Steel fabricators who weld frames and chassis in medium batches can't find enough welders. The integrators who build cells for them need a floor-standing, six-axis robot arm for MAG welding, on a pedestal. It serves two stations, one on each side, for two shifts a day. They buy on price per cell and on a dealer's ability to repair it locally, so this is a middle-priced product with parts that a fitter can change.

The hall is dusty, with spatter and fume. The arm carries a water-cooled 500 A torch with a Euro connection. Wire comes from a floor drum and must feed evenly in every pose. The torch must be cleaned without an operator. If an axis runs past its travel at full speed with full load, it must be stopped mechanically, as ISO 10218-1 asks of mechanical stops, and the robot must be repairable on site. The controller stands in its own cabinet.

The maker has a machining, welding and assembly shop. Around it are foundries, forges, sheet-metal, moulding, gear and rubber firms, and dealers in drives and bearings.

| Item | Target or limit |
|---|---|
| Yearly volume | 300 |
| Payload | 6 kg, centred 150 mm ahead of the tool flange and 100 mm off its axis |
| Reach, vertical axis to tool flange | 2 m |
| Speed, axes 1 to 3 / 4 and 5 / 6 | 160 / 300 / 500°/s |
| Swing about the vertical axis | at least 280° |
| Repeatability | ±0.1 mm |
| Arm mass, without pedestal | at most 350 kg |
| Arm's mounting face above floor | 850 mm, set by the stations |
| Height of anything fixed | at most 3.7 m |
| Tool flange | ISO 9409-1-40-4-M6 |
| Supply | 380 V three-phase, 4.6 kW |
| Protection | IP54 |
| Price | middle |

**Design reasoning**

**Reach and the stretched arm**

The worst static case is the arm stretched level with the full load. I put the shoulder 265 mm out from the vertical axis and 645 mm above the mounting face, then use a 720 mm upper arm, a 1,000 mm forearm and 115 mm from wrist centre to flange. That adds up to 2,100 mm, so the wrist can still tip by about 80° at 2 m.

A parallel link would keep the elbow motor down at the shoulder. It would save 3.7 kg × 9.81 × 0.72 m = 26 N m there, but it would restrict the elbow. I want 236° of elbow travel to serve both stations and fold the arm between them, so the motor rides on the elbow.

The upper arm stands on one side only. A two-sided arm would need bearings in line on both sides and would close in the forearm. The price is that the forearm's weight twists the upper arm, so that is a hollow box, closed between the pockets at its two ends.

**Where the three wrist motors go**

Motors close to the wrist would give the shortest drive. Moving their 5.1 kg from 0.25 m behind the elbow to 0.9 m ahead of it adds 5.1 × 9.81 × 1.15 = 58 N m at elbow and shoulder, and makes the wrist bulky where it must enter a frame. They go behind the elbow and drive through three shafts, one inside another.

The wire feeder goes above the elbow. On the floor it would spare the shoulder 6.6 kg × 9.81 × 0.64 m = 41 N m, but it would push wire through a long liner that bends with every pose.

**Torque, joint by joint**

As mass allowances, still to be weighed, I take 25 kg at 0.36 m from the shoulder, 35 kg at 0.85 m, 10 kg at 0.64 m, 11 kg at 1.65 m and the load at 2.0 m. That is 75.3 kg m, or 739 N m. A 3 kW motor gives 9.6 N m × 121 × 0.8 = 929 N m through a cycloidal reducer. The elbow needs about 210 N m and gets 3.2 × 121 × 0.8 = 310 N m.

The vertical axis lifts nothing. The same masses have about 133 kg m² about it, so its 1,800 N m peak reaches 160°/s in 133 × 2.79 / 1,800 = 0.21 s, turret and rotors left out. Its hollow reducer passes the cables, and its own bearing pair carries the turret, so no slewing ring is needed.

At the wrist, the load's lever about J5 is √(265² + 100²) = 283 mm, or 16.7 N m. The J5 drive is rated at 21 N m, which leaves 4 N m for the head. J4 sees much the same with the head bent square, and is rated at 39 N m. J6 needs 6 × 9.81 × 0.1 = 5.9 N m of its 7. Strain wave units suit these three axes, being short and nearly free of backlash.

**Shafts that must not whirl**

The J4 tube is 35 mm across, the J5 tube 20 and the J6 shaft 8. Held only at its ends, 1,030 mm apart, the 8 mm shaft would whirl near 910 rpm; it must run at 500 / 6 × 50 = 4,167. Two more bearings inside the J5 tube cut the spans to about 345 mm and lift the figure to about 8,100 rpm. To get those bearings in, the J5 tube is pressed together from three lengths. The J4 tube is made of two, to take the J5 tube's own middle bearing.

In the fork, mitre gears turn the J5 and J6 drives outward, and a toothed belt in each cheek takes them to the wrist axis. Each of the six mitre gears has its own shim, so that the fitter can set tooth mark and backlash.

**What 300 a year allows**

Die-casting tools would not pay back, and welded links need straightening and more machining. The links are sand castings with mostly about 3 mm of stock and drafted walls. Base and turret are ductile iron, for stiffness low down where mass costs little. Upper arm, forearm, fork and head are A356, with walls of about 9 mm in the upper arm and 8 mm in the forearm.

The extension's weakest ring, inside its screw flutes, is 92 by 76 mm. Even the elbow's 920 N m peak gives 920,000 / 40,800 = 23 MPa there.

Shafts, the neck and bearing housings are turned, and belt covers milled. The drum is rolled sheet. The pedestal is laser-cut plate, welded. Welding warps it, so the top plate is machined loose and screwed on over picked shims.

**Running past the end of travel**

Rubber buffers are too soft for the space, and a rigid stop passes the blow to the castings. On J1 to J3 I use soft steel cups that fold; J4 to J6 have no stops of their own. The J2 cup must first bear the drive's peak: 2,500 N m / 0.121 m = 20.7 kN on 88 mm², or 235 MPa, which is just the steel's lowest yield in bar up to 16 mm. Past that it folds, at an estimated 36 kN, and one screw releases it.

J1 must also stop short of the mast. Its cups can fold for another 6° before a lug meets their block. Stops at 166° to each side of the front would then leave under 80 mm between the mast and the arm's middle plane, and the wire feeder's feet take 102. So the turret has two lugs, set apart, which meet the cups at 156°. That leaves 280 mm, and the elbow motor takes 237. Only a torch turned aside could still strike the mast.

**Cables and hoses**

Seven unbroken leads run from a box on one side of the base, through a hanging loop and a 52 mm bore on the vertical axis. The loop and the run up into the turret together spread J1's twist over about a metre. A conduit carries the elbow and wrist leads inside the upper arm and over the elbow; no motor wire crosses J4, J5 or J6.

The welding bundle hangs from a spring balancer with 2 m of rope, on a mast in the sector behind the arm that J1 never enters. A bought cleaning station sits on the pedestal's front.

**Building and servicing it**

The turret is bolted to the base from inside, before the base goes onto the pedestal. Upper arm, elbow, extension and neck follow. The wrist is built and shimmed on the bench with its inner shafts, then slid in whole. Belts, belt housing and rear motors close the forearm.

The two rear belts are checked through covered windows, the encoder batteries changed through a hatch, and the axes zeroed with a pin and a gauge key.

**Check against the brief**

- Volume: met in principle; no process here needs more than 300 a year to pay.
- Payload: met on rated torque at J2 to J6, with the mass allowances to be weighed. J5 and J6 have the least to spare.
- Reach: met, 2,100 mm.
- Speed: to be tested. The motors must turn at 3,214 to 4,167 rpm, above their rated 3,000, so this rests on their short-time speed.
- Swing: met, 310°.
- Repeatability: to be tested.
- Arm mass: 275 kg estimated; to be weighed.
- Mounting face: met, 850 mm.
- Fixed height: met, 25 + 3,225 + 80 = 3,330 mm.
- Tool flange and Euro connection: met, with four M6 and a 6 mm pin on a 40 mm circle, a 25 mm recess, and a Euro outlet on the feeder.
- Supply: to be tested. The motors' ratings add up to 7 kW, so 4.6 kW holds only if they don't all work at full power together; the heaviest cycle's power must be worked out.
- IP54: to be tested.
- Mechanical stopping: missed at J4 to J6, which have no stops, and on the estimates at J1 to J3, whose final cups must also be tested. J4 to J6 need stops; their size and the weight they add must be worked out. The J2 cup is estimated at 480 J, while a stretched, loaded arm at full speed brings, with its motor's rotor, about 500 J; the casting must take the rest. J2 needs a larger cup, sized also for what weight and motor add while it folds. So do J1 and J3: with the motor still pushing at its peak, J1 brings 518 + 184 = 702 J to a 690 J cup, turret and rotors left out, and J3 brings 78 + 103 = 181 J to one of 110 J.
- Price: not costed.
- Two shifts a day: not shown; the lives of reducers, belts and twisting leads must be worked out.
- Even wire feed and unattended torch cleaning: to be tested.
- Repair on site: to be tried; the J1 reducer comes out only with the base off the pedestal.

Other weak spots: the three power leads bend to less than three diameters in places. A cracked lead can shock or burn, so they must be led in wider bends, which their maker must confirm and for which the castings may have to grow. The J3 motor's seat is held only to a 0.05 mm position zone, so it can lie 0.025 mm off its reducer's axis, and the long stem of its input gear takes that up with about 15 N on the teeth, which the reducer's maker must confirm. The outer edges of the largest machined faces are left unbroken. They can cut a fitter and must be broken.

Not yet in the model that follows:
- Larger cups at J1 to J3, stops at J4 to J6, and the power leads: these hold up its release.
- Broken edges: these don't, as the shop can file them meanwhile.

design.py (build123d, millimetres) builds the pieces and their assembly, and ends with product, the parts list, where each made piece names the folder of its shop programs. Its other words: bodies: what moves as one, the first standing still; joins: how the copies of a body hold; joints: a tree, each at 0 in the pose drawn; couples: gears, screws, belts and cables; cables: drawn only; order: each copy with the way it comes from, and how far; show: about six seconds of the product at work; stands: false if it is held, hung or bolted down; mounted: what a wall, door or bench holds; yearly: how many are made in a year; spec: the ratings, loads, sizes and flows of such a product; drives: what moves each axis; tools: tool points with their payload; tolerances: datums, sizes and fits that matter, by piece. Part 1 of 7:

FILE: design.py
"""Six-axis arc welding robot, 6 kg at 2 m, on a pedestal, with wire feeder, torch, torch cleaner and cable mast."""

import math
from bisect import bisect
from collections import namedtuple
from functools import cache
from itertools import accumulate

from build123d import *


ORIGIN = Vector(0, 0, 0)
X, Y, Z = Vector(1, 0, 0), Vector(0, 1, 0), Vector(0, 0, 1)
CUT, KEEP = Mode.SUBTRACT, Mode.INTERSECT
PITCH = {3: 0.5, 4: 0.7, 5: 0.8, 6: 1, 8: 1.25, 10: 1.5, 12: 1.75, 20: 2.5, 36: 1.5}
CLEAR = {3: 3.4, 4: 4.5, 5: 5.5, 6: 6.6, 8: 9, 10: 11, 12: 13.5, 20: 22}
CAP_HEAD = {3: 5.5, 4: 7, 5: 8.5, 6: 10, 8: 13, 10: 16, 12: 18, 20: 30}
CAP_KEY = {3: 2.5, 4: 3, 5: 4, 6: 5, 8: 6, 10: 8, 12: 10, 20: 17}
STOCK = 3  # machining stock on the castings
DRAFT = math.tan(math.radians(1.2))
PLAY, LINK_PLAY = 0.04, 0.1  # comes off each small spigot, and off the large ones
LEAD = 0.5  # lead-in chamfer of seats, spigots and shafts
EDGE = 0.5  # the cut edges of the plates are broken
CORD, GLAND_WIDE, GLAND_DEEP = 2, 2.6, 1.6  # O-rings lie in a groove, or in a step at the mouth of a pilot bore
GASKET, GASKET_SET = 1, 0.8  # the cork-rubber under the covers, free and squeezed
SHIM = 0.5  # each mitre gear has its own, which the fitter picks from 0.2 to 0.8 for tooth mark and backlash
WASHER = {4: (4.3, 9, 0.8), 10: (10.5, 20, 2), 12: (13, 24, 2.5), 20: (21, 37, 3)}  # ISO 7089: bore, outside, thickness

# A pattern of like holes. at: their mouths; up: out of the metal; lead: chamfer at the mouth.
Holes = namedtuple("Holes", "kind at up d depth lead", defaults=[0])
# A milled slot with round ends. start, end: its centre line, on its floor.
Slot = namedtuple("Slot", "start end up wide deep")
# Parallel keys by shaft size, DIN 6885 A; in the thin tubes of the low form, DIN 6885-3
Key = namedtuple("Key", "wide high sunk long")
KEYS = {8: Key(2, 2, 1.2, 10), 17: Key(5, 3, 1.9, 10), 20: Key(5, 3, 1.9, 10), 35: Key(6, 4, 2.5, 14)}
# J2 to J6 are at zero where a gauge key drops into a slot in each of their two links, J1 where a pin passes from the turret into the base
ZERO_WIDE = 4


def polar(radius, degrees):
    return radius * math.cos(math.radians(degrees)), radius * math.sin(math.radians(degrees))


def circle_of(count, pcd, centre, axis, start=0):
    """Evenly spaced points round an axis; angles count from x (from y round the x axis)."""
    u, v = (Y, Z) if axis.X else (X, Z) if axis.Y else (X, Y)
    return [Vector(centre) + u * a + v * b for a, b in (polar(pcd / 2, start + 360 * k / count) for k in range(count))]


def moved(holes, by):
    return [Vector(p) + holes.up * by for p in holes.at]


def o_ring_step(at, up, d):
    return Holes("sunk", [at], up, d + 2 * GLAND_WIDE, GLAND_DEEP)


def sealed_pilot(at, up, d, depth):
    """The pilot bore under an O-ring's step."""
    return Holes("bored", [Vector(at) - up * GLAND_DEEP], up, d, depth - GLAND_DEEP, LEAD)


def pin_slot(mouth, d, deep):
    """In a face toward +x: it clocks a pin, and leaves its place along z to the spigot or the other pin"""
    floor = Vector(mouth) - X * deep
    return Slot(floor - Z * 0.3, floor + Z * 0.3, X, d, deep)


def zero_slot(start, run, up, deep):
    return Slot(Vector(start), Vector(start) + run, up, ZERO_WIDE, deep)


# ---------------------------------------------------------------- axes and pose
PEDESTAL_HIGH = 850
SHOULDER_OUT, SHOULDER_UP = 265, 645
UPPER_ARM, ELBOW_OFFSET, FOREARM, FLANGE_OUT = 720, 30, 1000, 115
SWING, LEAN, DROOP, NOD = -13, 25, 32, 29  # turret; upper arm from upright; forearm below level; head below the forearm

ON_FLOOR = Location()
ON_BASE = Pos(0, 0, PEDESTAL_HIGH)
ON_TURRET = ON_BASE * Rot(0, 0, SWING)
ON_ARM = ON_TURRET * Pos(SHOULDER_OUT, 0, SHOULDER_UP) * Rot(0, LEAN - 90, 0)
ON_FOREARM = ON_ARM * Pos(UPPER_ARM, 0, 0) * Rot(0, DROOP - LEAN + 90, 0) * Pos(0, 0, -ELBOW_OFFSET)
ON_FORK = ON_FOREARM * Pos(FOREARM, 0, 0)
ON_HEAD = ON_FORK * Rot(0, NOD, 0)

# ---------------------------------------------------------------- bought drives, to catalogue sizes
Motor = namedtuple("Motor", "square long pilot pilot_high pcd screw flange shaft shaft_long key cap seal", defaults=[(), ()])  # cap: the raised cover over the encoder, across and high
J1_MOTOR = Motor(130, 200, 110, 5, 145, 8, 14, 22, 55, 8, (76, 18), (22, 35, 7))  # its shaft stands in the reducer's grease, so it comes with a lip seal in its nose
J2_MOTOR = J1_MOTOR._replace(long=240)
J3_MOTOR = Motor(80, 175, 70, 3, 90, 6, 10, 19, 35, 6)
WRIST_MOTOR = Motor(66, 160, 50, 3, 70, 5, 8, 14, 30, 5)
J6_MOTOR, ADAPTER = WRIST_MOTOR._replace(long=134), 26  # it stands on an adapter of its own section, which houses the coupling
PLUG_OUT, PLUG_AT = 0.85, (0.55, 0.85)  # power and encoder plugs, as shares of a motor's square and length
UNIT_GAP = 0.2  # running gap inside bought units

# Cycloidal reducers: heights count from the flange's seat toward the output
Cyclo = namedtuple("Cyclo", "pilot flange pcd count screw rear thick front out out_high out_pcd out_count out_screw ratio")
J1_GEAR = Cyclo(199, 250, 226, 8, 12, 15, 22, 42, 176, 50, 130, 9, 12, 36.75)
J2_GEAR = Cyclo(180, 223, 202, 12, 10, 43, 20, 30, 156, 40, 112, 12, 12, 121)
J3_GEAR = Cyclo(130, 159, 145, 12, 6, 28, 18, 28, 112, 38, 80, 10, 10, 121)
CARRIER_RING, GREASE_WAY = 50, 18  # the O-ring in the face of the J2 and J3 carriers; how far off their axis the grease passes
GREASE_ROOM = (44, 5)  # a recess in the upper arm, inside that O-ring, leads it to the outlet however the carrier is turned: across, deep
InputGear = namedtuple("InputGear", "sleeve start end stem long")
J2_INPUT, J3_INPUT = InputGear(36, 10, 58, 22, 105), InputGear(30, 6, 38, 14, 165)
WAVE_RATIO = {4: 50, 5: 80, 6: 50}

# End stops, past the controller's ranges. On J1 one of two lugs meets soft steel cups on the web of an H-shaped block, whose tongue stands in a rib of the base
Anvil = namedtuple("Anvil", "long wide high shoulder neck web cheek grip tongue tongue_deep")  # neck: its width above the shoulders, over which the lug passes
J1_STOP = Anvil(46, 40, 45, 18, 28, 11, 8, 10, 10, 6)
J1_STOP_PITCH, J1_CRUSH_UP, J1_OVERRUN = (15, 25), 33, 1
# On J2 and J3 the ends of a cast ridge meet soft steel cups on the lug of a block, whose foot is let into the upper arm
J1_RANGE, J2_RANGE, J3_RANGE, OVERRUN = 155, (-80, 135), (-171, 65), 1.5  # J1 to each side of the front; J2 from upright; J3 from square to the upper arm
STOP_LONG, STOP_WIDE, STOP_SUNK, STOP_HIGH, STOP_LUG, STOP_PITCH, STOP_GRIP = 28, 64, 12, 32, 20, 44, 5
# A cup bears its drive's peak torque. In an overrun at speed it folds, at 36 kN for up to 690 J on J1 and 480 J on J2, at 11 kN for 110 J on J3, and is renewed in place
Crush = namedtuple("Crush", "d wall long")
J1_CRUSH, CRUSH = Crush(20, 1.75, 31), {2: Crush(16, 2, 25), 3: Crush(16, 1, 17)}
CRUSH_FLOOR, CRUSH_IN, CRUSH_UP, RIDGE_Y = 3, 6, 23.5, -112  # the cups stand in from the block's middle, toward the joint

# Ball bearings and lip seals: bore, outside, width
B148, B688, B698, B628, B6903, B6805, B6807, B6814 = (8, 14, 4), (8, 16, 5), (8, 19, 6), (8, 24, 8), (17, 30, 7), (25, 37, 7), (35, 47, 7), (70, 90, 10)
NEEDLE, NEEDLE_PLAY = (20, 26, 16), 0.03  # drawn cup HK2016, whose needles run on a hardened h6 shaft
TUBE_SEAL, J3_SEAL, NECK_SEAL, HEAD_SEAL, CROSS_SEAL = (60, 75, 8), (14, 24, 7), (95, 115, 12), (28, 37, 4), (8, 16, 5)
RING_PLAY = 0.02  # of a ring that slides


def ring_seat(bearing):
    """Diameter and depth of the seat for an outer ring: N7, 0.01 tight for each 40 of its size."""
    _, d, wide = bearing
    return d - 0.01 * math.ceil(d / 40), wide


# ---------------------------------------------------------------- pedestal and mast
PLATE, TOP_THICK = 25, 23
FOOT_SIZE, TOP_SIZE, TOP_REAR, TOP_KNEE = (720, 600), 590, 200, -20
SIDE_THICK, SIDE_WIDE, SIDE_GAP = 20, 260, 320
# The faced top plate is screwed to the column's welded cap, on shims that are picked to take up the warp of the welds
COLUMN_CAP, TOP_SHIM, TOP_GRIP = (380, 290), (13, 35, 1), 10  # the shim: bore, outside, thickness
COLUMN_TOP = PEDESTAL_HIGH - TOP_THICK - TOP_SHIM[2] - PLATE
COLUMN_HIGH = COLUMN_TOP - PLATE
TOP_SCREWS = Holes("tapped through", [Vector(x, y, PLATE) for x in (-135, 0, 135) for y in (-127, 50, 127) if x or y != 50], Z, 12, PLATE)  # under the base's flange
WEB_THICK, WEB_Y = 12, (-10, 100)  # the rear web closes the column to a box
ANCHORS = [(sx * 305, sy * 260) for sx in (-1, 1) for sy in (-1, 1)]
ANCHOR_HOLE, ANCHOR_LONG = 24, 80
SHELF_FRONT, SHELF_BACK, SHELF_Z, SHELF_THICK, SHELF_BEND = -300, -80, (520, 780), 6, 6
CLEANER_HOLES = Holes("tapped through", [(x, SHELF_FRONT, z) for x in (-120, 130) for z in (550, 580)], -Y, 6, SHELF_THICK)
SIDE_PITCH = 120  # of the screws for the cleaner's valve box on the left, and for its terminal box, one hole higher on the right
VALVE_AT = Vector(-SIDE_GAP / 2 - SIDE_THICK, -70, 420)
TERMINAL_AT = Vector(-VALVE_AT.X, VALVE_AT.Y, VALVE_AT.Z + SIDE_PITCH)
SIDE_HOLES = Holes("tapped through", [(VALVE_AT.Y, VALVE_AT.Z - PLATE + (k - 0.5) * SIDE_PITCH, SIDE_THICK) for k in range(3)], Z, 8, SIDE_THICK)
MAST_AT, MAST_D, MAST_WALL, MAST_LONG = (45, 1200), 76.1, 4, 3225  # it stands in the sector that J1 never enters
MAST_FOOT, MAST_ANCHORS = 300, circle_of(4, 300, Z * PLATE, Z, 45)
ANCHOR_SEATS = [*(Vector(*p, PLATE) for p in ANCHORS), *(p + Vector(MAST_AT) for p in MAST_ANCHORS)]
JIB_SIZE, JIB_WALL, JIB_FROM, JIB_TO, JIB_REACH, JIB_ANGLE = 80, 3, -50, 1110, 1070, 250
JIB_CAP_THICK, JIB_CAP_DEEP, JIB_CAP_WALL, JIB_CAP_GRIP = 5, 18, 2, 0.08  # a plastic plug covers each sawn end
ON_JIB = Pos(*MAST_AT, PLATE + MAST_LONG + JIB_SIZE / 2) * Rot(0, 0, JIB_ANGLE)
EYE_HOLE = Holes("drilled", [(JIB_REACH, 0, -JIB_SIZE / 2)], -Z, CLEAR[10], JIB_WALL)
EYE_SHANK, EYE_DROP, EYE_R, EYE_WIRE = 17, 22, 16, 4.5
AT_EYE = ON_JIB * Pos(JIB_REACH, 0, -JIB_SIZE / 2)
BALANCER_D, BALANCER_THICK, BALANCER_DROP, ROPE_DROP, ROPE_LONG = 140, 60, 135, 215, 2000  # below the jib
HANGER_Z, STOP_BALL, STOP_BALL_UP = 2712, 30, 118

# ---------------------------------------------------------------- base
BASE_D, BASE_THICK, BASE_PCD = 540, 20, 492
COLUMN_R, COLUMN_WALL, BASE_TOP, BASE_SEAT, BASE_CEILING = (106, 98), 14, 285, 280, 258
SHROUD_R, SHROUD_THICK, SHROUD_Z, SHROUD_LAP, SHROUD_HOLE, SHROUD_SCREW_Z = 218, 1.5, (23, 374), 16, 7, (106, 285)
RIB_TOP = 340  # the three ribs and the duct's end wall are faced level, and carry the base while its underside is cut
POST_LONG = (35, 40)  # lower and upper posts, which make up for the draft of the ribs
STOP_R = 188
STOP_SEAT = Vector(STOP_R, 0, RIB_TOP - STOP_SUNK)  # of the J1 stop block; the inner end of the rib keeps its height
STOP_SEAT_FROM = STOP_R - J1_STOP.long / 2 - LEAD
STOP_GROOVE = Slot(*(STOP_SEAT + Vector(s * 36, 0, -J1_STOP.tongue_deep - LEAD) for s in (-1, 1)), Z, J1_STOP.tongue, STOP_SUNK + J1_STOP.tongue_deep + LEAD)
J1_STOP_HOLES = Holes("drilled", [(sx * J1_STOP_PITCH[0] / 2, sy * J1_STOP_PITCH[1] / 2, J1_STOP.grip) for sx in (-1, 1) for sy in (-1, 1)], Z, CLEAR[8], J1_STOP.grip)
DUCT_X, DUCT_HALF, DUCT_WALL, DUCT_ROOF, DUCT_END_WALL = -192, 80, 16, 280, 28  # a closed way for the harness, from the connector box to the column
WINDOW_WIDE, WINDOW_Z = 100, (140, 254)
BOX_WIDE, BOX_Z, BOX_DEEP, BOX_THICK, BOX_RIM, BOX_GRIP = 156, (120, 330), 49, 8, 14, 29
BOX_BACK = DUCT_X - GASKET_SET
BOX_X = BOX_BACK - BOX_DEEP
BOX_INSIDE, DUCT_FACE_Z = BOX_X + BOX_THICK, BOX_Z[0] - 6
# Heavy rectangular connectors of sizes 24B and 10B, so that neither lead fits the other's socket
Socket = namedtuple("Socket", "y z cut pitch flange")
POWER_SOCKET, SIGNAL_SOCKET = Socket(-32, 215, 112, 130, 140), Socket(32, 272, 65, 83, 93)
SOCKET_CUT, SOCKET_PITCH, SOCKET_WIDE, SOCKET_FLANGE = 35, 32, 43, 4
BOARD_SIZE, BOARD_THICK, BOARD_Y, BOARD_Z, BOARD_LIFT, BOARD_PITCH = (100, 60), 1.6, 28, 187, 15, (90, 50)  # its cells face the hatch
HATCH_AT, HATCH_OPENING, HATCH_RIM, HATCH_THICK, HATCH_PITCH = Vector(BOX_X, 25, 186), (52, 62), 7, 2, (58, 68)
# The loom clamp stands on the box, and comes out with it; beyond the clamp the harness hangs in a loop, which takes J1's twist and lets the box be drawn off
LOOM_POSTS, LOOM_POST_LONG, LOOM_CLAMP_LONG, LOOM_Z = Holes("tapped through", [(BOX_INSIDE, s * 7, 246) for s in (-1, 1)], X, 5, BOX_THICK), 80, 20, 220
LOOM_X = BOX_INSIDE + LOOM_POST_LONG
LOOP, LOOP_BEND = [(-70, LOOM_Z), (-70, 27), (89, 27), (0, 240)], 62  # its corners, in x and z, and their radius
GUIDE_D, GUIDE_BORE, GUIDE_FLANGE, GUIDE_Z = TUBE_SEAL[0], 52, 90, (268, 274, 404)
GUIDE_GROOVE, GUIDE_GROOVE_Z = 57, 288  # its O-ring seals the bore of the J1 carrier
BASE_BOLTS = circle_of(4, BASE_PCD, (0, 0, BASE_THICK), Z)
BASE_DOWELS, BASE_DOWEL = circle_of(2, BASE_PCD, ORIGIN, Z, 120), (12, 36, 20)  # one round, one diamond: across, long, in the plate
DIAMOND_LAND = 1.5
ZERO_HOLE_AT = Vector(-178, -66, RIB_TOP)
# J1's grease goes in at the turret, down through the reducer, and out at the side of the column, behind the front shroud
DRAIN_WAY, DRAIN_Z, DRAIN_D, DRAIN_RING = Vector(polar(1, 60)), 270, 8, 10  # it lies between two of the carrier's screws
DRAIN_AT, DRAIN_MOUTH = DRAIN_WAY * J1_GEAR.out_pcd / 2 + Z * BASE_SEAT, DRAIN_WAY * (COLUMN_R[1] + 1) + Z * DRAIN_Z
BASE_HOLES = {
    "dowels": Holes("reamed", BASE_DOWELS, -Z, 12, BASE_THICK),
    "bolt seats": Holes("sunk", BASE_BOLTS, Z, 33, 2),
    "bolts": Holes("drilled", BASE_BOLTS, Z, CLEAR[20], BASE_THICK),
    "carrier pilot": Holes("bored", [(0, 0, BASE_TOP)], Z, J1_GEAR.out, BASE_TOP - BASE_SEAT, LEAD),
    "guide seat": Holes("bored", [(0, 0, BASE_SEAT)], Z, GUIDE_FLANGE, BASE_SEAT - GUIDE_Z[0], LEAD),
    "harness way": Holes("sunk", [(0, 0, GUIDE_Z[0])], Z, GUIDE_BORE, GUIDE_Z[0] - BASE_CEILING + 1),
    "carrier screws": Holes("drilled", circle_of(J1_GEAR.out_count, J1_GEAR.out_pcd, (0, 0, BASE_SEAT), Z), Z, CLEAR[J1_GEAR.out_screw], BASE_SEAT - BASE_CEILING),
    "carrier screw seats": Holes("sunk", circle_of(J1_GEAR.out_count, J1_GEAR.out_pcd, (0, 0, BASE_CEILING), Z), -Z, 20, 2),
    "guide screws": Holes("tapped through", circle_of(3, 76, (0, 0, GUIDE_Z[0]), Z, 30), Z, 5, GUIDE_Z[0] - BASE_CEILING),
    "stop screws": Holes("tapped", [STOP_SEAT + p for p in moved(J1_STOP_HOLES, -J1_STOP.grip)], Z, 8, 18),
    "zero hole": Holes("reamed blind", [ZERO_HOLE_AT], Z, 8, 12),
    "drain O-ring": o_ring_step(DRAIN_AT, Z, DRAIN_RING),
    "drain well": Holes("sunk", [DRAIN_AT], Z, DRAIN_D, BASE_SEAT - DRAIN_Z + 5),
    "drain way": Holes("drilled", [DRAIN_MOUTH], DRAIN_WAY, 6.8, (DRAIN_MOUTH - DRAIN_AT).dot(DRAIN_WAY) - DRAIN_D / 4),
    "drain": Holes("tapped through", [DRAIN_MOUTH], DRAIN_WAY, 8, 12),
    "box screws": Holes("tapped", [(DUCT_X, s * (BOX_WIDE - BOX_RIM) / 2, sum(BOX_Z) / 2 + dz) for s in (-1, 1) for dz in (-90, 0, 90)], -X, 5, 12),
    "earth": Holes("tapped", [(DUCT_X, -40, 296)], -X, 6, 12),
}
BASE_POSTS = [Holes("tapped", [(0, s * (SHROUD_R - long), z) for long, z in zip(POST_LONG, SHROUD_SCREW_Z)], Y * s, 6, 12) for s in (-1, 1)]  # for the near and the far seam: lower, upper
TOP_PLATE_HOLES = {
    "bolts": Holes("tapped through", [(p.X, p.Y, TOP_THICK) for p in BASE_BOLTS], Z, 20, TOP_THICK),
    "dowels": Holes("reamed", [(p.X, p.Y, TOP_THICK) for p in BASE_DOWELS], Z, 12, TOP_THICK),
    "screw seats": Holes("sunk", moved(TOP_SCREWS, TOP_THICK - PLATE), Z, 20, TOP_THICK - TOP_GRIP, EDGE),
    "screws": Holes("drilled", moved(TOP_SCREWS, TOP_THICK - PLATE), Z, CLEAR[TOP_SCREWS.d], TOP_THICK),
}

# ---------------------------------------------------------------- turret
DISC_R, DISC_MID, DISC_THICK = 262, 390, 24
HUB_R, HUB_Z, GEAR_ROOM, GEAR_ROOM_TOP = 128, BASE_SEAT + J1_GEAR.out_high, 180, 372
MODULE, CENTRE_TEETH, PINION_TEETH, BACKLASH = 2, 82, 25, 0.03  # the backlash comes off each tooth
CENTRE_WHEEL_Z, PINION_Z, PINION_HUB, PINION_SCREW_Z = (349, 367), (348, 368, 392), 40, 382
PINION_ROOM, PINION_POD = 60, 42  # its room in the turret, and half the size of the pod round it
J1_MOTOR_AT = Vector(0, MODULE * (CENTRE_TEETH + PINION_TEETH) / 2, 410)
POT_X, POT_R, POT_BORE, POT_TOP, POT_GLAND_Z, POT_GLAND_Y = -212, 62, 47, 490, 442, 66
CAP_R, CAP_THICK, CAP_Z = 66, 12, POT_TOP + GASKET_SET
SHOULDER = Vector(SHOULDER_OUT, 0, SHOULDER_UP)
BARREL_R, LIP_Y, J2_SEAT_Y, J2_ROOM_Y, J2_MOTOR_Y, RIM_Y = 138, -92, -78, -18, 4, 30
ARM_FACE_Y, ARM_SEAT_Y, ARM_FLOOR_Y, ARM_NEAR_Y, ARM_MID_Y = -115, -118, -138, -202, -160
J2_STOP_R, J2_RIDGE_R, J1_LUG, J1_LUG_THICK = 127, (115, 135), 100, 32  # the two J1 lugs: across both, and each
FLANK_WAIST, FLANK_FROM, FLANK_TOP, FLANK_ROUND = 68, 150, 376, 10  # the milled outer flanks of the J1 lugs; the waist is across both
# x, bottom, top, depth toward the upper arm
CHEEK = [(-200, 340, 476, 40), (-150, 330, 486, 70), (-110, 320, 495, 92), (-60, 310, 504, 112), (-10, 300, 526, 122), (40, 300, 562, 120), (90, 305, 628, 106),
         (135, 320, 698, 92), (185, 345, 748, 84), (230, 385, 768, 80), (270, 425, 770, 77), (310, 478, 758, 73), (345, 545, 730, 68)]
CHEEK_FAR, CHEEK_WALL = 26, 9
PAD_AT, PAD_WAY, PAD_LONG, PAD_ROOT_Y, PAD_R = Vector(112, -110, 512), Vector(0.5, 0, 0.87), 50, -70, (22, 15)  # the raised pad on the cheek; its radius at the root and on its face
ZERO_BOLT_AT = Vector(-ZERO_HOLE_AT.Y, ZERO_HOLE_AT.X, 397)  # it closes the gauge hole, which is over the base's when the arm points to the front
LIFTING = [Vector(sx * 165, sy * 165, 397) for sx in (-1, 1) for sy in (-1, 1)]  # four eye bolts stand round the centre of mass
J2_ZERO = zero_slot(SHOULDER + Vector(0, LIP_Y + 3, BARREL_R + 4), -Z * 34, -Y, 3.5)
TURRET_HOLES = {
    "J1 pilot": sealed_pilot((0, 0, HUB_Z), -Z, J1_GEAR.pilot, J1_GEAR.rear + 1),
    "J1 O-ring": o_ring_step((0, 0, HUB_Z), -Z, J1_GEAR.pilot),
    "gear room": Holes("sunk", [(0, 0, HUB_Z + J1_GEAR.rear + 1)], -Z, GEAR_ROOM, GEAR_ROOM_TOP - HUB_Z - J1_GEAR.rear - 1),
    "centre bearing": Holes("bored", [(0, 0, GEAR_ROOM_TOP)], -Z, B6814[1] + RING_PLAY, B6814[2], LEAD),
    "tube seal": Holes("bored", [(0, 0, GEAR_ROOM_TOP + B6814[2])], -Z, TUBE_SEAL[1], TUBE_SEAL[2] + 2, LEAD),
    "tube way": Holes("sunk", [(0, 0, GEAR_ROOM_TOP + B6814[2] + TUBE_SEAL[2] + 2)], -Z, GUIDE_D + 4, 12),
    "J1 case screws": Holes("tapped", circle_of(J1_GEAR.count, J1_GEAR.pcd, (0, 0, HUB_Z), Z, 22.5), -Z, J1_GEAR.screw, 22),
    "J1 motor pilot": sealed_pilot(J1_MOTOR_AT, Z, J1_MOTOR.pilot, J1_MOTOR.pilot_high + 1),
    "J1 motor O-ring": o_ring_step(J1_MOTOR_AT, Z, J1_MOTOR.pilot),
    "pinion room": Holes("sunk", [J1_MOTOR_AT - Z * (J1_MOTOR.pilot_high + 1)], Z, PINION_ROOM, 59),
    "J1 motor screws": Holes("tapped", circle_of(4, J1_MOTOR.pcd, J1_MOTOR_AT, Z, 45), Z, J1_MOTOR.screw, 14),
    "cap screws": Holes("tapped", circle_of(4, POT_R + POT_BORE, (POT_X, 0, POT_TOP), Z, 45), Z, 5, 10),
    "zero bolt seat": Holes("bored", [ZERO_BOLT_AT + Z * 3], Z, 22, 3),
    "zero bolt": Holes("tapped through", [ZERO_BOLT_AT], Z, 12, 16),
    "J2 recess": Holes("sunk", [SHOULDER + Y * LIP_Y], -Y, J2_GEAR.flange + 3, J2_SEAT_Y - LIP_Y),
    "J2 pilot": sealed_pilot(SHOULDER + Y * J2_SEAT_Y, -Y, J2_GEAR.pilot, J2_GEAR.rear + 2),
    "J2 O-ring": o_ring_step(SHOULDER + Y * J2_SEAT_Y, -Y, J2_GEAR.pilot),
    "J2 case screws": Holes("tapped", circle_of(J2_GEAR.count, J2_GEAR.pcd, SHOULDER + Y * J2_SEAT_Y, Y, 15), -Y, J2_GEAR.screw, 22),
    "near gland": Holes("tapped through", [(POT_X, -POT_GLAND_Y, POT_GLAND_Z)], -Y, 36, 24),
    "J1 grease inlet": Holes("tapped through", [(HUB_R, 0, 360)], X, 8, HUB_R - GEAR_ROOM / 2 + 1),
    "J1 grease vent": Holes("tapped through", [(0, J1_MOTOR_AT.Y + PINION_POD, 360)], Y, 8, PINION_POD - PINION_ROOM / 2 + 1),
    "lifting seats": Holes("sunk", [p + Z * 3 for p in LIFTING], Z, 32, 3),
    "lifting threads": Holes("tapped through", LIFTING, Z, 12, 16),
    "J2 motor face": Holes("sunk", [SHOULDER + Y * (J2_MOTOR_Y + STOCK + 1)], Y, 190, STOCK + 1),
    "J2 motor pilot": sealed_pilot(SHOULDER + Y * J2_MOTOR_Y, Y, J2_MOTOR.pilot, J2_MOTOR_Y - J2_ROOM_Y),  # right through, one bore with the reducer's pilot
    "J2 motor O-ring": o_ring_step(SHOULDER + Y * J2_MOTOR_Y, Y, J2_MOTOR.pilot),
    "J2 motor screws": Holes("tapped", circle_of(4, J2_MOTOR.pcd, SHOULDER + Y * J2_MOTOR_Y, Y, 45), Y, J2_MOTOR.screw, 14),
    "J2 grease inlet": Holes("tapped through", [SHOULDER + Vector(0, J2_MOTOR_Y, 74)], Y, 8, J2_MOTOR_Y - J2_ROOM_Y),
    "earth": Holes("tapped", [SHOULDER + Vector(-80, J2_MOTOR_Y, 0)], Y, 6, 11),
    "far gland": Holes("tapped through", [(POT_X, POT_GLAND_Y, POT_GLAND_Z)], Y, 36, 24),
}
CAP_HOLES = {
    "screw seats": Holes("sunk", moved(TURRET_HOLES["cap screws"], GASKET_SET + CAP_THICK), Z, 11, 5.5),
    "screws": Holes("drilled", moved(TURRET_HOLES["cap screws"], GASKET_SET + CAP_THICK), Z, CLEAR[5], CAP_THICK),
}
GLAND_LONG, GLAND_BORE, INSERT_LONG, CONDUIT = 36, 30, 14, 36
# The leads of the harness: across; place in the loom; side of the pot that they leave by, and place in that gland
Lead = namedtuple("Lead", "d in_loom side in_gland")
LEADS = {
    "arm power": Lead(18, polar(9.4, 315), -1, (-5.3, 0)), "arm signal": Lead(10, polar(13.4, 238), -1, (9.3, 0)),
    "J2 power": Lead(14, polar(11.4, 59), 1, (-7, 0)), "J1 power": Lead(12, polar(12.4, 128), 1, (7.5, 0)),
    "J2 encoder": Lead(7, polar(14.9, 170), 1, (1.5, -10.2)), "J1 encoder": Lead(7, polar(14.9, 200), 1, (1.5, 10.2)), "earth": Lead(4, polar(2, 150), 1, (-6, 10.5)),
}

# ---------------------------------------------------------------- upper arm
# x from the shoulder, half width
ARM_ROWS = [(-100, 100), (15, 99), (70, 93), (130, 85), (200, 78), (350, 72), (500, 68), (600, 68), (660, 73), (710, 78), (798, 78)]
ARM_WALL, ARM_FAR_Y = 9, -119
ARM_FULL, ARM_CORE_FULL = 5, 6  # the core's near corners are fuller than the skin's, so that the wall grows no thicker away from the risers
SHOULDER_POCKET, ELBOW_POCKET = (0, 71, 82, 54), (652, 38, UPPER_ARM, 56)  # centre and radius of each round end
J3_STOP_R, J3_RIDGE_R, STOP_WALL, STOP_TAIL = 95, (83, 101), 26, 48
STOP_X, STOP_Y = (J2_STOP_R, UPPER_ARM - J3_STOP_R), ARM_FACE_Y - STOP_SUNK
CLAMP_X, CLAMP_PITCH, CLAMP_SEAT_Y, CONDUIT_Y = (195, 545), 30, -191, -162
ELBOW_ON_ARM = Vector(UPPER_ARM, 0, 0)
ARM_HOLES = {
    "J2 pilot": Holes("bored", [Y * ARM_FACE_Y], Y, J2_GEAR.out, ARM_FACE_Y - ARM_SEAT_Y, LEAD),
    "J3 pilot": Holes("bored", [ELBOW_ON_ARM + Y * ARM_FACE_Y], Y, J3_GEAR.out, ARM_FACE_Y - ARM_SEAT_Y, LEAD),
    "J2 screws": Holes("drilled", circle_of(J2_GEAR.out_count, J2_GEAR.out_pcd, Y * ARM_SEAT_Y, Y, 180 / J2_GEAR.out_count), Y, CLEAR[J2_GEAR.out_screw], ARM_SEAT_Y - ARM_FLOOR_Y + STOCK),
    "J3 screws": Holes("drilled", circle_of(J3_GEAR.out_count, J3_GEAR.out_pcd, ELBOW_ON_ARM + Y * ARM_SEAT_Y, Y, 180 / J3_GEAR.out_count), Y, CLEAR[J3_GEAR.out_screw], ARM_SEAT_Y - ARM_FLOOR_Y + STOCK),
    "grease outlets": Holes("tapped through", [Y * ARM_SEAT_Y, ELBOW_ON_ARM + Y * ARM_SEAT_Y], Y, 8, ARM_SEAT_Y - ARM_FLOOR_Y + STOCK),
    "grease rooms": Holes("sunk", [Y * ARM_SEAT_Y, ELBOW_ON_ARM + Y * ARM_SEAT_Y], Y, *GREASE_ROOM),
    "stops": Holes("tapped through", [(x, STOP_Y, s * STOP_PITCH / 2) for x in STOP_X for s in (-1, 1)], Y, 8, STOP_WALL - STOP_SUNK),
    "knock-outs": Holes("drilled", [(x, STOP_Y, 0) for x in STOP_X], Y, 9, STOP_WALL - STOP_SUNK),  # a drift frees the stop blocks through them
    "J2 floor": Holes("sunk", [Y * (ARM_FLOOR_Y - STOCK - 1)], -Y, 139, STOCK + 1),
    "J3 floor": Holes("sunk", [ELBOW_ON_ARM + Y * (ARM_FLOOR_Y - STOCK - 1)], -Y, 104, STOCK + 1),
    "clamp seats": Holes("sunk", [(x, ARM_NEAR_Y - 1, s * CLAMP_PITCH / 2) for x in CLAMP_X for s in (-1, 1)], -Y, 11, 3),
    "clamp screws": Holes("drilled", [(x, ARM_NEAR_Y + 2, s * CLAMP_PITCH / 2) for x in CLAMP_X for s in (-1, 1)], -Y, CLEAR[5], CLAMP_SEAT_Y - ARM_NEAR_Y - 2),
}

# ---------------------------------------------------------------- forearm housing, belt housing and extension
REAR_X, COLLAR_X, ELBOW = -88, 435, Vector(0, 0, ELBOW_OFFSET)
# x, bottom, top, half width, fullness
FOREARM_ROWS = [(-100, -134, 134, 56, 6), (-60, -121, 137, 57, 4.6), (0, -93, 139, 58, 3.6), (60, -66, 124, 58, 3), (130, -56, 90, 57, 2.5), (200, -55, 63, 56, 2.1),
                (260, -55, 56, 55, 2), (350, -54, 54, 54, 2), (378, -59, 59, 59, 2), (408, -70, 70, 70, 2), (445, -71, 71, 71, 2)]
FOREARM_WALL, REAR_WALL = 8, 22
ELBOW_R, J3_SEAT_Y, J3_ROOM_Y, J3_WALL_Y, J3_MOTOR_Y, J3_MOTOR_WALL = 104, -80, -44, -32, 62, 21
SEAL_CARRIER, STEM_WAY = (78, 9), 18  # it closes the wall behind the J3 reducer, through which the motor's pilot is bored in line: across, thick
POST_TOP, POST_X, POST_Y, POST_D, POST_HIGH = 141, (-122, 20), 22, 18, 19
JUNCTION_AT, JUNCTION_SIZE = Vector(185, 61, 0), (110, 64, 70)
SPIGOT_D, SPIGOT_LONG, COLLAR_PCD, COLLAR_THICK = 80, 6, 114, 17
COLLAR_SCREWS = [p for side in (-11, 11) for p in circle_of(4, COLLAR_PCD, X * COLLAR_X, X, 45 + side)]
COLLAR_DOWEL = Holes("reamed blind", [(COLLAR_X, 0, -COLLAR_PCD / 2)], X, 6, 9)
J3_ZERO = zero_slot(ELBOW + Vector(0, LIP_Y + 3, -ELBOW_R - 4), Z * 32, -Y, 3.5)
TUBE_FLOAT = 1.5  # the steel tubes are held at their front ends, and their rear bearings slide as the forearm warms
# J3's grease goes in under the elbow, between two of the case's screws, and slants past the housing's hollow into the room behind the reducer
J3_INLET_ANGLE, J3_INLET_SLANT, J3_INLET_END, J3_INLET_LONG = 60, 12, Vector(55, J3_ROOM_Y - 4.5, 0), 52
J3_INLET_WAY = Vector(polar(1, -J3_INLET_SLANT)).rotate(Axis.Y, J3_INLET_ANGLE)
J3_INLET_MOUTH = ELBOW + J3_INLET_END.rotate(Axis.Y, J3_INLET_ANGLE) + J3_INLET_WAY * J3_INLET_LONG
FOREARM_HOLES = {
    "J3 recess": Holes("sunk", [ELBOW + Y * LIP_Y], -Y, J3_GEAR.flange + 3, J3_SEAT_Y - LIP_Y),
    "J3 pilot": sealed_pilot(ELBOW + Y * J3_SEAT_Y, -Y, J3_GEAR.pilot, J3_GEAR.rear + 2),
    "J3 O-ring": o_ring_step(ELBOW + Y * J3_SEAT_Y, -Y, J3_GEAR.pilot),
    "J3 case screws": Holes("tapped", circle_of(J3_GEAR.count, J3_GEAR.pcd, ELBOW + Y * J3_SEAT_Y, Y, 15), -Y, J3_GEAR.screw, 15),
    "seal carrier": Holes("bored", [ELBOW + Y * J3_ROOM_Y], -Y, *SEAL_CARRIER, LEAD),
    "wall opening": Holes("sunk", [ELBOW + Y * (J3_ROOM_Y + SEAL_CARRIER[1])], -Y, J3_MOTOR.pilot + 2, J3_WALL_Y - J3_ROOM_Y - SEAL_CARRIER[1] + 1),
    "J3 motor pilot": Holes("bored", [ELBOW + Y * J3_MOTOR_Y], Y, J3_MOTOR.pilot, J3_MOTOR_WALL + 1, LEAD),
    "J3 motor screws": Holes("tapped", circle_of(4, J3_MOTOR.pcd, ELBOW + Y * J3_MOTOR_Y, Y, 45), Y, J3_MOTOR.screw, 12),
    "J3 grease way": Holes("drilled", [J3_INLET_MOUTH], J3_INLET_WAY, 6.8, J3_INLET_LONG),
    "J3 grease inlet": Holes("tapped through", [J3_INLET_MOUTH], J3_INLET_WAY, 8, 14),
    "junction screws": Holes("tapped through", [JUNCTION_AT + X * s * 36 for s in (-1, 1)], Y, 6, 16),
    "tube bearing": Holes("bored", [X * REAR_X], -X, B6807[1] + RING_PLAY, B6807[2] + TUBE_FLOAT, LEAD),
    "tube way": Holes("sunk", [X * (REAR_X + B6807[2] + TUBE_FLOAT)], -X, 43, REAR_WALL - B6807[2] - TUBE_FLOAT + 1),
    "belt housing screws": Holes("tapped", [(REAR_X, sy * 48, sz * 70) for sy in (-1, 1) for sz in (-1, 1)], -X, 6, 16),
    "belt housing dowels": Holes("reamed blind", [(REAR_X, -48, -30), (REAR_X, 48, 10)], -X, 6, 10),
    "spigot seat": Holes("bored", [X * COLLAR_X], X, SPIGOT_D, SPIGOT_LONG + 1, LEAD),
    "collar screws": Holes("tapped", COLLAR_SCREWS, X, 8, 20),
    "collar dowel": COLLAR_DOWEL,
    "earth": Holes("tapped", [(POST_X[1], 0, POST_TOP)], Z, 6, 11),
    "posts": Holes("tapped through", [(POST_X[1], s * POST_Y, POST_TOP) for s in (-1, 1)], Z, 6, 19),
}
MOTOR_PITCH = {4: 94.5, 5: 95}  # they suit a 340 and a 310 belt
MOTOR_SHIFT, SHIFT_SCREW = 1, 4  # the J4 and J5 motors tension their belts: they slide in a wide pilot bore and on thin screws
WRIST_MOTOR_AT = {4: Vector(-144, 0, -MOTOR_PITCH[4]), 5: Vector(-162, 0, MOTOR_PITCH[5]), 6: Vector(-170, 0, 0)}
CUP_WIDE, CUP_HIGH, CUP_WALL, CUP_FLOOR, CUP_FLANGE, CUP_FLANGE_WIDE = 82, 268, 7, 11, 12, 114
CUP_STEP = 48  # the faces of the three motors end at this height
CUP_SCREWS = moved(FOREARM_HOLES["belt housing screws"], CUP_FLANGE)
# Each rear belt is seen, guided and plucked through a window in the far wall, under a cover
PEEP_AT, PEEP_SIZE, PEEP_COVER, PEEP_PITCH = [Vector(-122, CUP_WIDE / 2, -62), Vector(-140, CUP_WIDE / 2, 62)], (20, 56), (32, 88, 2), 72
BELT_HOUSING_HOLES = {
    **{f"J{k} motor pilot": Holes("bored", [at], -X, WRIST_MOTOR.pilot + 2 * MOTOR_SHIFT * (k != 6), CUP_FLOOR + 1, LEAD) for k, at in WRIST_MOTOR_AT.items()},
    **{f"J{k} motor screws": Holes("tapped through", circle_of(4, WRIST_MOTOR.pcd, at, X, 45), -X, WRIST_MOTOR.screw if k == 6 else SHIFT_SCREW, CUP_FLOOR) for k, at in WRIST_MOTOR_AT.items()},
    "screw seats": Holes("sunk", [p - X * 3 for p in CUP_SCREWS], -X, 12, 4),
    "screws": Holes("drilled", FOREARM_HOLES["belt housing screws"].at, X, CLEAR[6], CUP_FLANGE),
    "dowels": Holes("reamed", FOREARM_HOLES["belt housing dowels"].at, X, 6, CUP_FLANGE),
    "cover screws": Holes("tapped through", [p + Z * s * PEEP_PITCH / 2 for p in PEEP_AT for s in (-1, 1)], Y, 4, 9),
    "posts": Holes("tapped through", [(POST_X[0], s * POST_Y, POST_TOP) for s in (-1, 1)], Z, 6, 18),
}
NOSE_X, J4_SEAT_X = 765, 715
EXTENSION_SKIN = [(70, 448), (66, 456), (69, 640), (77, 690, 60), (77, 735, 25), (64, NOSE_X + STOCK)]  # radius, x
FLUTE_R, FLUTE_OUT, FLUTE_RUN = 55, 101, (560, 700)
FLUTE_SEAT = (46, 12, 49)  # milled seat for each pair of screw heads: wide, long, radius of its floor
J4_PILOT, J4_FLANGE, J4_PCD, J4_OUT, J4_OUT_PCD, J4_X = 90, 110, 102, 86, 66, (668, 690, 733, 748)
EXTENSION_HOLES = {
    "collar screws": Holes("drilled", COLLAR_SCREWS, -X, CLEAR[8], COLLAR_THICK),
    "collar dowel": COLLAR_DOWEL._replace(up=-X),
    "J4 case screws": Holes("tapped", circle_of(8, J4_PCD, X * J4_SEAT_X, X), X, 4, 11),
}
NOSE_ZERO = zero_slot((NOSE_X + 3, 0, -61), -X * 11, -Z, 12)

# ---------------------------------------------------------------- shafts, belts and gears of the wrist drive
Pulley = namedtuple("Pulley", "pitch teeth bore wide")
MOTOR_PULLEY, J4_PULLEY, J5_PULLEY, WRIST_PULLEY = Pulley(5, 24, WRIST_MOTOR.shaft, 14), Pulley(5, 36, 35, 14), Pulley(5, 24, 20, 14), Pulley(3, 24, 8, 10)
BELT_OUT, REAR_BELT_WIDE, WRIST_BELT_WIDE, WRIST_BELT_Y = 23, 12, 9, 58  # middle of a rear belt from its motor's face
CROSS_X = {5: -126, 6: -84}  # cross shafts, from the wrist centre
TENSIONER, ECCENTRIC = (15, 24, 10), 3  # a roller on the back of each wrist belt: bore, outside, width; how far its screw is off centre
TENSIONER_AT = {5: (63, 10.5), 6: (44, 8.5)}  # behind and above the wrist centre, for a 327 and a 246 belt
Mitre = namedtuple("Mitre", "module teeth face bore hub back boss screw screw_at")
TUBE_MITRE, CROSS_MITRE, HEAD_MITRE = Mitre(1.25, 30, 6, B6903[0], 26, 30, 20.5, 4, 24), Mitre(1.25, 30, 6, 8, 22, 30, 11.5, 4, 24), Mitre(1, 20, 4, 8, 16, 20, 11.5, 3, 14.5)
MITRE_BACKLASH = 0.04  # comes off each tooth
GEAR_SHIM = (8.1, 10, SHIM)  # behind the gears of the J6 shaft and the J6 input; the other four are set under their housings' flanges
TUBE_FRONT, J6_BEARING_AT = CROSS_X[5] - TUBE_MITRE.back, HEAD_MITRE.back + SHIM  # the faces of the bearings behind the J5 tube's gear and the J6 input's
J4_TUBE, J5_TUBE, J6_ROD = (35, 25, -129, 688), (20, 14, -149, FOREARM + CROSS_X[6] - CROSS_MITRE.back - SHIM), (8, 0, -162, 903)  # outside, bore, from, to
J5_FRONT_BORE = 11  # the front length is thicker, and steps down to the journal of its bearing and gear
# The tubes are pressed together from lengths, and at each splice a bearing keeps the shaft inside from whirling.
J4_SPLICE, J5_SPLICE, J5_MIDDLE = (30.5, 290, 30, 0.07), (17, 25, 0.05), (170, 565)  # spigot, where, how long, interference; the middle length of the J5 tube
SOCKET_RELIEF = 0.2  # lets the J4 tube's middle bearing pass over the swollen sockets of the J5 tube
JOURNAL_PLAY = 0.02  # comes off the front end of each tube
GLUE_PLAY = 0.05  # leaves room for the retaining compound in a bearing's inner ring
J6_GROUND = J6_ROD[0] - PLAY
COUPLING_D, COUPLING_Z = 28, (13, 24, 34, 45)  # from the J6 motor's face: its hub, the jaws, the shaft's hub
CROSS_SHAFT, IDLER_SHAFT, J6_INPUT_SHAFT = (16, 64), (8, 64), (8, J6_BEARING_AT + B628[2], 72, 86)

# ---------------------------------------------------------------- wrist, from the wrist centre
NECK_X, NECK_D, NECK_FLOOR, FORK_SPIGOT, FORK_X = (-255, -233, -196, -176), (NECK_SEAL[0], 116, 122), -240, 94, (-180, -176)
FORK_ROWS = [(-190, 61, 61, 2), (-150, 61, 61, 2), (-125, 56, 55, 2.3), (-100, 47, 45, 2.8), (-72, 36, 33, 3)]  # x, half width, half height, fullness
KNUCKLE_R, WAIST_R, CHEEK_IN, CHEEK_OUT, THROAT_R, WRIST_RANGE = 47, 38, 24, 46, 24, 130
FORK_SLOT = (-162, -96, 10, 27, 44)  # slots for the screw heads: from x, to x, from y, to y, floor
FORK_SCREWS = [p for side in (-20, 20) for p in circle_of(2, 108, X * FORK_X[1], X, 90 + side)]
FORK_DOWEL = Holes("reamed blind", [(FORK_X[1], -55, 0)], X, 5, 9)
CARTRIDGE_D, CARTRIDGE_FLANGE, CARTRIDGE_PCD, FLANGE_THICK = 40, 56, 48, 4
TUBE_CARTRIDGE = (44, 70, 6, 58)  # nose, flange, its thickness, screw circle
RETAINER, RETAINER_PCD = (27, 43.5, 1.5), 37  # it shuts the outer ring into the nose of that cartridge: bore, outside, thickness
J5_PILOT, J5_FLANGE, J5_PCD, J5_OUT, J5_OUT_PCD, J5_BOSS, J5_SEAT_Y = 60, 74, 67, 58, 50, 30, 31
J5_CASE_END, J5_WAVE, J5_PILOT_DEEP = 41, (50, 31, 37), 3.5  # the wave generator: across, from, to
COVER_RIM, COVER_BASE, COVER_TOP, COVER_HUMP, COVER_ROUND = 9, 10, 22, (28, 35), 6
COVER_ROOM = (8, (23, 30), 19)  # depth over the flanges; radii and depth of the belt's room
SIDE = {5: 1, 6: -1}  # the J5 belt runs in the far cheek, the J6 belt in the near one


def cover_screws(k, y):
    knuckle, tail = polar(KNUCKLE_R - COVER_RIM / 2, 60), polar(WAIST_R - COVER_RIM / 2, 120)
    return [Vector(x, y, s * z) for x, z in (knuckle, (CROSS_X[k] + tail[0], tail[1])) for s in (-1, 1)]


def cheek_holes(k):
    up = Y * SIDE[k]
    face = up * CHEEK_OUT
    return {
        f"J{k} cross bore": Holes("bored", [face + X * CROSS_X[k]], up, CARTRIDGE_D, CHEEK_OUT - 9, LEAD),
        f"J{k} cartridge screws": Holes("tapped", circle_of(2, CARTRIDGE_PCD, face + X * CROSS_X[k], Y, 90), up, 3, 8),
        f"J{k} cover screws": Holes("tapped", cover_screws(k, face.Y), up, 3, 8),
        f"J{k} tensioner screw": Holes("tapped", [(-ECCENTRIC - TENSIONER_AT[k][0], face.Y, TENSIONER_AT[k][1])], up, 3, 8),
    }

FORK_HOLES = {
    **cheek_holes(5), **cheek_holes(6),
    "reducer seat": Holes("bored", [Y * CHEEK_OUT], Y, J5_FLANGE, CHEEK_OUT - J5_SEAT_Y, LEAD),
    "reducer screws": Holes("tapped through", circle_of(6, J5_PCD, Y * J5_SEAT_Y, Y, 30), Y, 3, J5_SEAT_Y - CHEEK_IN),
    "knuckles": Holes("bored", [-Y * CHEEK_OUT], -Y, J5_PILOT, 2 * CHEEK_OUT, LEAD),
    "trunnion screws": Holes("tapped", circle_of(6, J5_PCD, -Y * CHEEK_OUT, Y, 30), -Y, 3, 8),
    "grease seat": Holes("sunk", [(-110, 0, -53)], -Z, 9, 7),
    "grease plug": Holes("tapped through", [(-110, 0, -46)], -Z, 6, 25),
    "dowel": FORK_DOWEL._replace(up=-X),
    "gear room": Holes("bored", [X * FORK_X[0]], -X, TUBE_CARTRIDGE[0], 88, LEAD),
    "cartridge screws": Holes("tapped", circle_of(3, TUBE_CARTRIDGE[3], X * FORK_X[0], X, 90), -X, 4, 10),
    "screws": Holes("drilled", FORK_SCREWS, -X, CLEAR[6], FORK_SLOT[0] - FORK_X[1]),
}
NECK_HOLES = {
    "J4 screws": Holes("drilled", circle_of(6, J4_OUT_PCD, X * NECK_FLOOR, X), X, CLEAR[5], NECK_FLOOR - (J4_X[3] - FOREARM)),
    "fork screws": Holes("tapped", FORK_SCREWS, X, 6, 13),
    "dowel": FORK_DOWEL,
}
NECK_ZERO, FORK_ZERO = zero_slot((NECK_X[1] - 3, 0, -55), X * 13, -Z, 3.5), zero_slot((0, 3 - CHEEK_IN, -44), -Y * 12, -Z, 3.5)
HEAD_R, HEAD_HALF, HEAD_NOSE = 36.5, 22, 84
J5_JOURNALS = (HEAD_HALF - J5_PILOT_DEEP, J5_WAVE[2] + 0.5)  # the shoulders of its shaft, for a bearing that slides in the head and one that is fast in the cap
HEAD_ROWS = [(0, 34.5, 21, 4), (35, 34.5, 21, 4), (58, 35, 22, 3.2), (68, 35.5, 25, 2.8), (77, 35.5, 35, 2), (94, 35.5, 35.5, 2)]  # x, half height, half width, fullness
J6_PILOT, J6_FLANGE, J6_PCD, J6_OUT, J6_OUT_PCD, J6_BOSS, J6_X = 46, 70, 62, 50, 17, 28, (78, 102, 104)
HEAD_BEARING_END, TRUNNION_END, TRUNNION_STEP = 10.9, 11.5, 18.7  # the head's bearing lets the J6 input's gear pass, and slides on the trunnion, so that the reducer alone locates J5
HEAD_HOLES = {
    "bearing": Holes("bored", [-Y * HEAD_HALF], -Y, ring_seat(B6805)[0], HEAD_HALF - HEAD_BEARING_END, LEAD),
    "gear room": Holes("sunk", [-Y * HEAD_BEARING_END], -Y, 30, HEAD_BEARING_END + 12),
    "J5 screw seats": Holes("sunk", circle_of(4, J5_OUT_PCD, -Y * HEAD_HALF, Y, 45), -Y, 9, 5.5),
    "J5 screws": Holes("drilled", circle_of(4, J5_OUT_PCD, -Y * HEAD_HALF, Y, 45), -Y, CLEAR[5], 2 * HEAD_HALF + STOCK),
    "J5 pilot": Holes("bored", [Y * HEAD_HALF], Y, J5_BOSS, J5_PILOT_DEEP, LEAD),
    "J5 input bearing": Holes("bored", [Y * J5_JOURNALS[0]], Y, B688[1] + RING_PLAY, B688[2] + 0.5, 0.3),
    "J5 input relief": Holes("sunk", [Y * J5_JOURNALS[0]], Y, 13, 7),
    "J6 pilot": Holes("bored", [X * HEAD_NOSE], X, J6_PILOT, HEAD_NOSE - J6_X[0] + 0.5, LEAD),
    "input bearing": Holes("bored", [X * (J6_X[0] - 0.5)], X, B628[1] + RING_PLAY, J6_X[0] - 0.5 - J6_BEARING_AT, LEAD),
    "gear way": Holes("drilled", [X * J6_BEARING_AT], X, 22, J6_BEARING_AT - 10),
    "J6 screws": Holes("tapped", [p for side in (-36, -12, 12, 36) for p in circle_of(2, J6_PCD, X * HEAD_NOSE, X, 90 + side)], X, 3, 8),
    "grease plug": Holes("tapped through", [(0, 0, -HEAD_R)], -Z, 6, HEAD_R - 14),
}
GEAR_RELIEF = Slot(-Y * 6, Vector(9.4, -6, 0), -Y, 18, 5)  # it opens the bearing's shoulder where the gear way would leave a feather edge
HEAD_ZEROS = [zero_slot((0, -HEAD_HALF - 3, -33.5), Y * 13, -Z, 3.5), zero_slot((HEAD_NOSE + 3, 0, -33), -X * 11, -Z, 3.5)]
SPACER = (20, B628[1] - 0.1, J6_X[0] - J6_INPUT_SHAFT[1] - SHIM)  # between the J6 input bearing and the reducer, with a shim that takes up the end play: bore, outside, length
# ISO 9409-1-40-4-M6: rim, recess, its depth, screw circle
TOOL_RIM, TOOL_RECESS, TOOL_RECESS_DEEP, TOOL_PCD = 50, 25, 6, 40
TOOL_FLANGE_HOLES = {
    "tool screws": Holes("tapped through", circle_of(4, TOOL_PCD, X * FLANGE_OUT, X, 45), X, 6, FLANGE_OUT - J6_X[2]),
    "pin": Holes("reamed", [(FLANGE_OUT, 0, TOOL_PCD / 2)], X, 6, FLANGE_OUT - J6_X[2]),
    "J6 screw seats": Holes("sunk", circle_of(4, J6_OUT_PCD, X * (FLANGE_OUT - TOOL_RECESS_DEEP), X), X, 7.5, 4),
    "J6 screws": Holes("drilled", circle_of(4, J6_OUT_PCD, X * (FLANGE_OUT - TOOL_RECESS_DEEP), X), X, CLEAR[4], FLANGE_OUT - TOOL_RECESS_DEEP - J6_X[2] + 2),
}
TOOL_PIN, FLANGE_ZERO = (6, 22, 6), zero_slot((J6_X[2] - 3, 0, 2 - TOOL_RIM / 2), X * 8, -Z, 2.5)  # the pin passes on into the reducer: across, long, proud

# ---------------------------------------------------------------- welding gear
SENSOR_D, SENSOR_X, SENSOR_SEAT = 95, (111, 205, 221), 125
TORCH_ARM_WIDE, TORCH_ARM_THICK, TORCH_ARM_TOP, TORCH_ARM_Z = 30, 20, 36, -118
TORCH_Z, TORCH_GRIP, TORCH_X, TORCH_BEND, TORCH_NECK = -160, 36, (305, 450, 495, 640), 22, 120
CLAMP_FROM, TORCH_ARM_END, CLAMP_WIDE, CLAMP_SLIT, CLAMP_CAP = TORCH_X[1] + 1, TORCH_X[2], 64, 2, 26  # the torch's shoulder lies against the clamp's front
CLAMP_MID = (CLAMP_FROM + TORCH_ARM_END) / 2
TORCH_ARM_HOLES = {
    "sensor screws": Holes("drilled", [(SENSOR_X[2] + TORCH_ARM_WIDE, 0, z) for z in (-22, 22)], X, CLEAR[8], TORCH_ARM_WIDE),
    "saddle screws": Holes("drilled", [(CLAMP_MID + s * 8.5, 0, TORCH_ARM_Z + TORCH_ARM_WIDE) for s in (-1, 1)], Z, CLEAR[6], TORCH_ARM_WIDE),
    "sensor dowels": Holes("reamed blind", [(SENSOR_X[2], 0, z) for z in (-34, 10)], -X, 5, 9),
    "saddle dowels": Holes("reamed blind", [(CLAMP_MID + s * 17, 0, TORCH_ARM_Z) for s in (-1, 1)], -Z, 5, 9),
}
CLAMP_SCREWS = [(CLAMP_MID, s * 25) for s in (-1, 1)]
SADDLE_HOLES = {
    "arm screws": Holes("tapped", moved(TORCH_ARM_HOLES["saddle screws"], -TORCH_ARM_WIDE), Z, 6, 13),
    "dowels": TORCH_ARM_HOLES["saddle dowels"]._replace(up=Z, depth=8),
    "index pin": Holes("reamed", [(CLAMP_MID, 0, TORCH_ARM_Z)], Z, 5, TORCH_ARM_Z - TORCH_Z - TORCH_GRIP / 2 + 1),  # its pin stands in the torch's keyway
    "cap screws": Holes("tapped", [(x, y, TORCH_Z + CLAMP_SLIT / 2) for x, y in CLAMP_SCREWS], -Z, 6, 16),
}
SMALL_DOWEL, INDEX_DEEP = (5, 16), 4
TORCH_CAP_HOLES = Holes("drilled", [(x, y, TORCH_Z - CLAMP_CAP) for x, y in CLAMP_SCREWS], -Z, CLEAR[6], CLAMP_CAP)
BRACKET_Z, BRACKET_THICK, BRACKET_X, BRACKET_WIDE, BRACKET_BEND = POST_TOP + POST_HIGH, 6, (-320, 150), 210, 6
TAB_WIDE, TAB_TOP, BUNDLE, BUNDLE_Z = 80, 232, 48, 246
TAB_HOLES = Holes("drilled", [(BRACKET_X[0] + BRACKET_THICK, s * 24, 208) for s in (-1, 1)], X, 7, BRACKET_THICK)  # for the clamp of the welding bundle
FEEDER_X, FEEDER_Z, FEEDER_HALF, FEEDER_RAIL = (-250, 92), (188, 380), 80, 8
FEEDER_PANE = [(-220, 368), (-220, 310), (-170, 228), (15, 228), (45, 300), (45, 350), (30, 368)]
TORCH_LEAD_Z, TORCH_LEAD_X, OUTLET_X = 268, 240, (178, 192)
CUFF_AT, CUFF_D, CUFF_LONG, BUNDLE_END = Vector(-485, 0, 228), 72, 70, Vector(-405, 0, 240)
POST_HOLES = Holes("drilled", [(x, s * POST_Y, BRACKET_Z + BRACKET_THICK) for x in POST_X for s in (-1, 1)], Z, 7, BRACKET_THICK)
FEEDER_SCREWS = Holes("tapped through", [(x, s * 93, BRACKET_Z + BRACKET_THICK) for x in (-195, 25) for s in (-1, 1)], Z, 6, BRACKET_THICK)
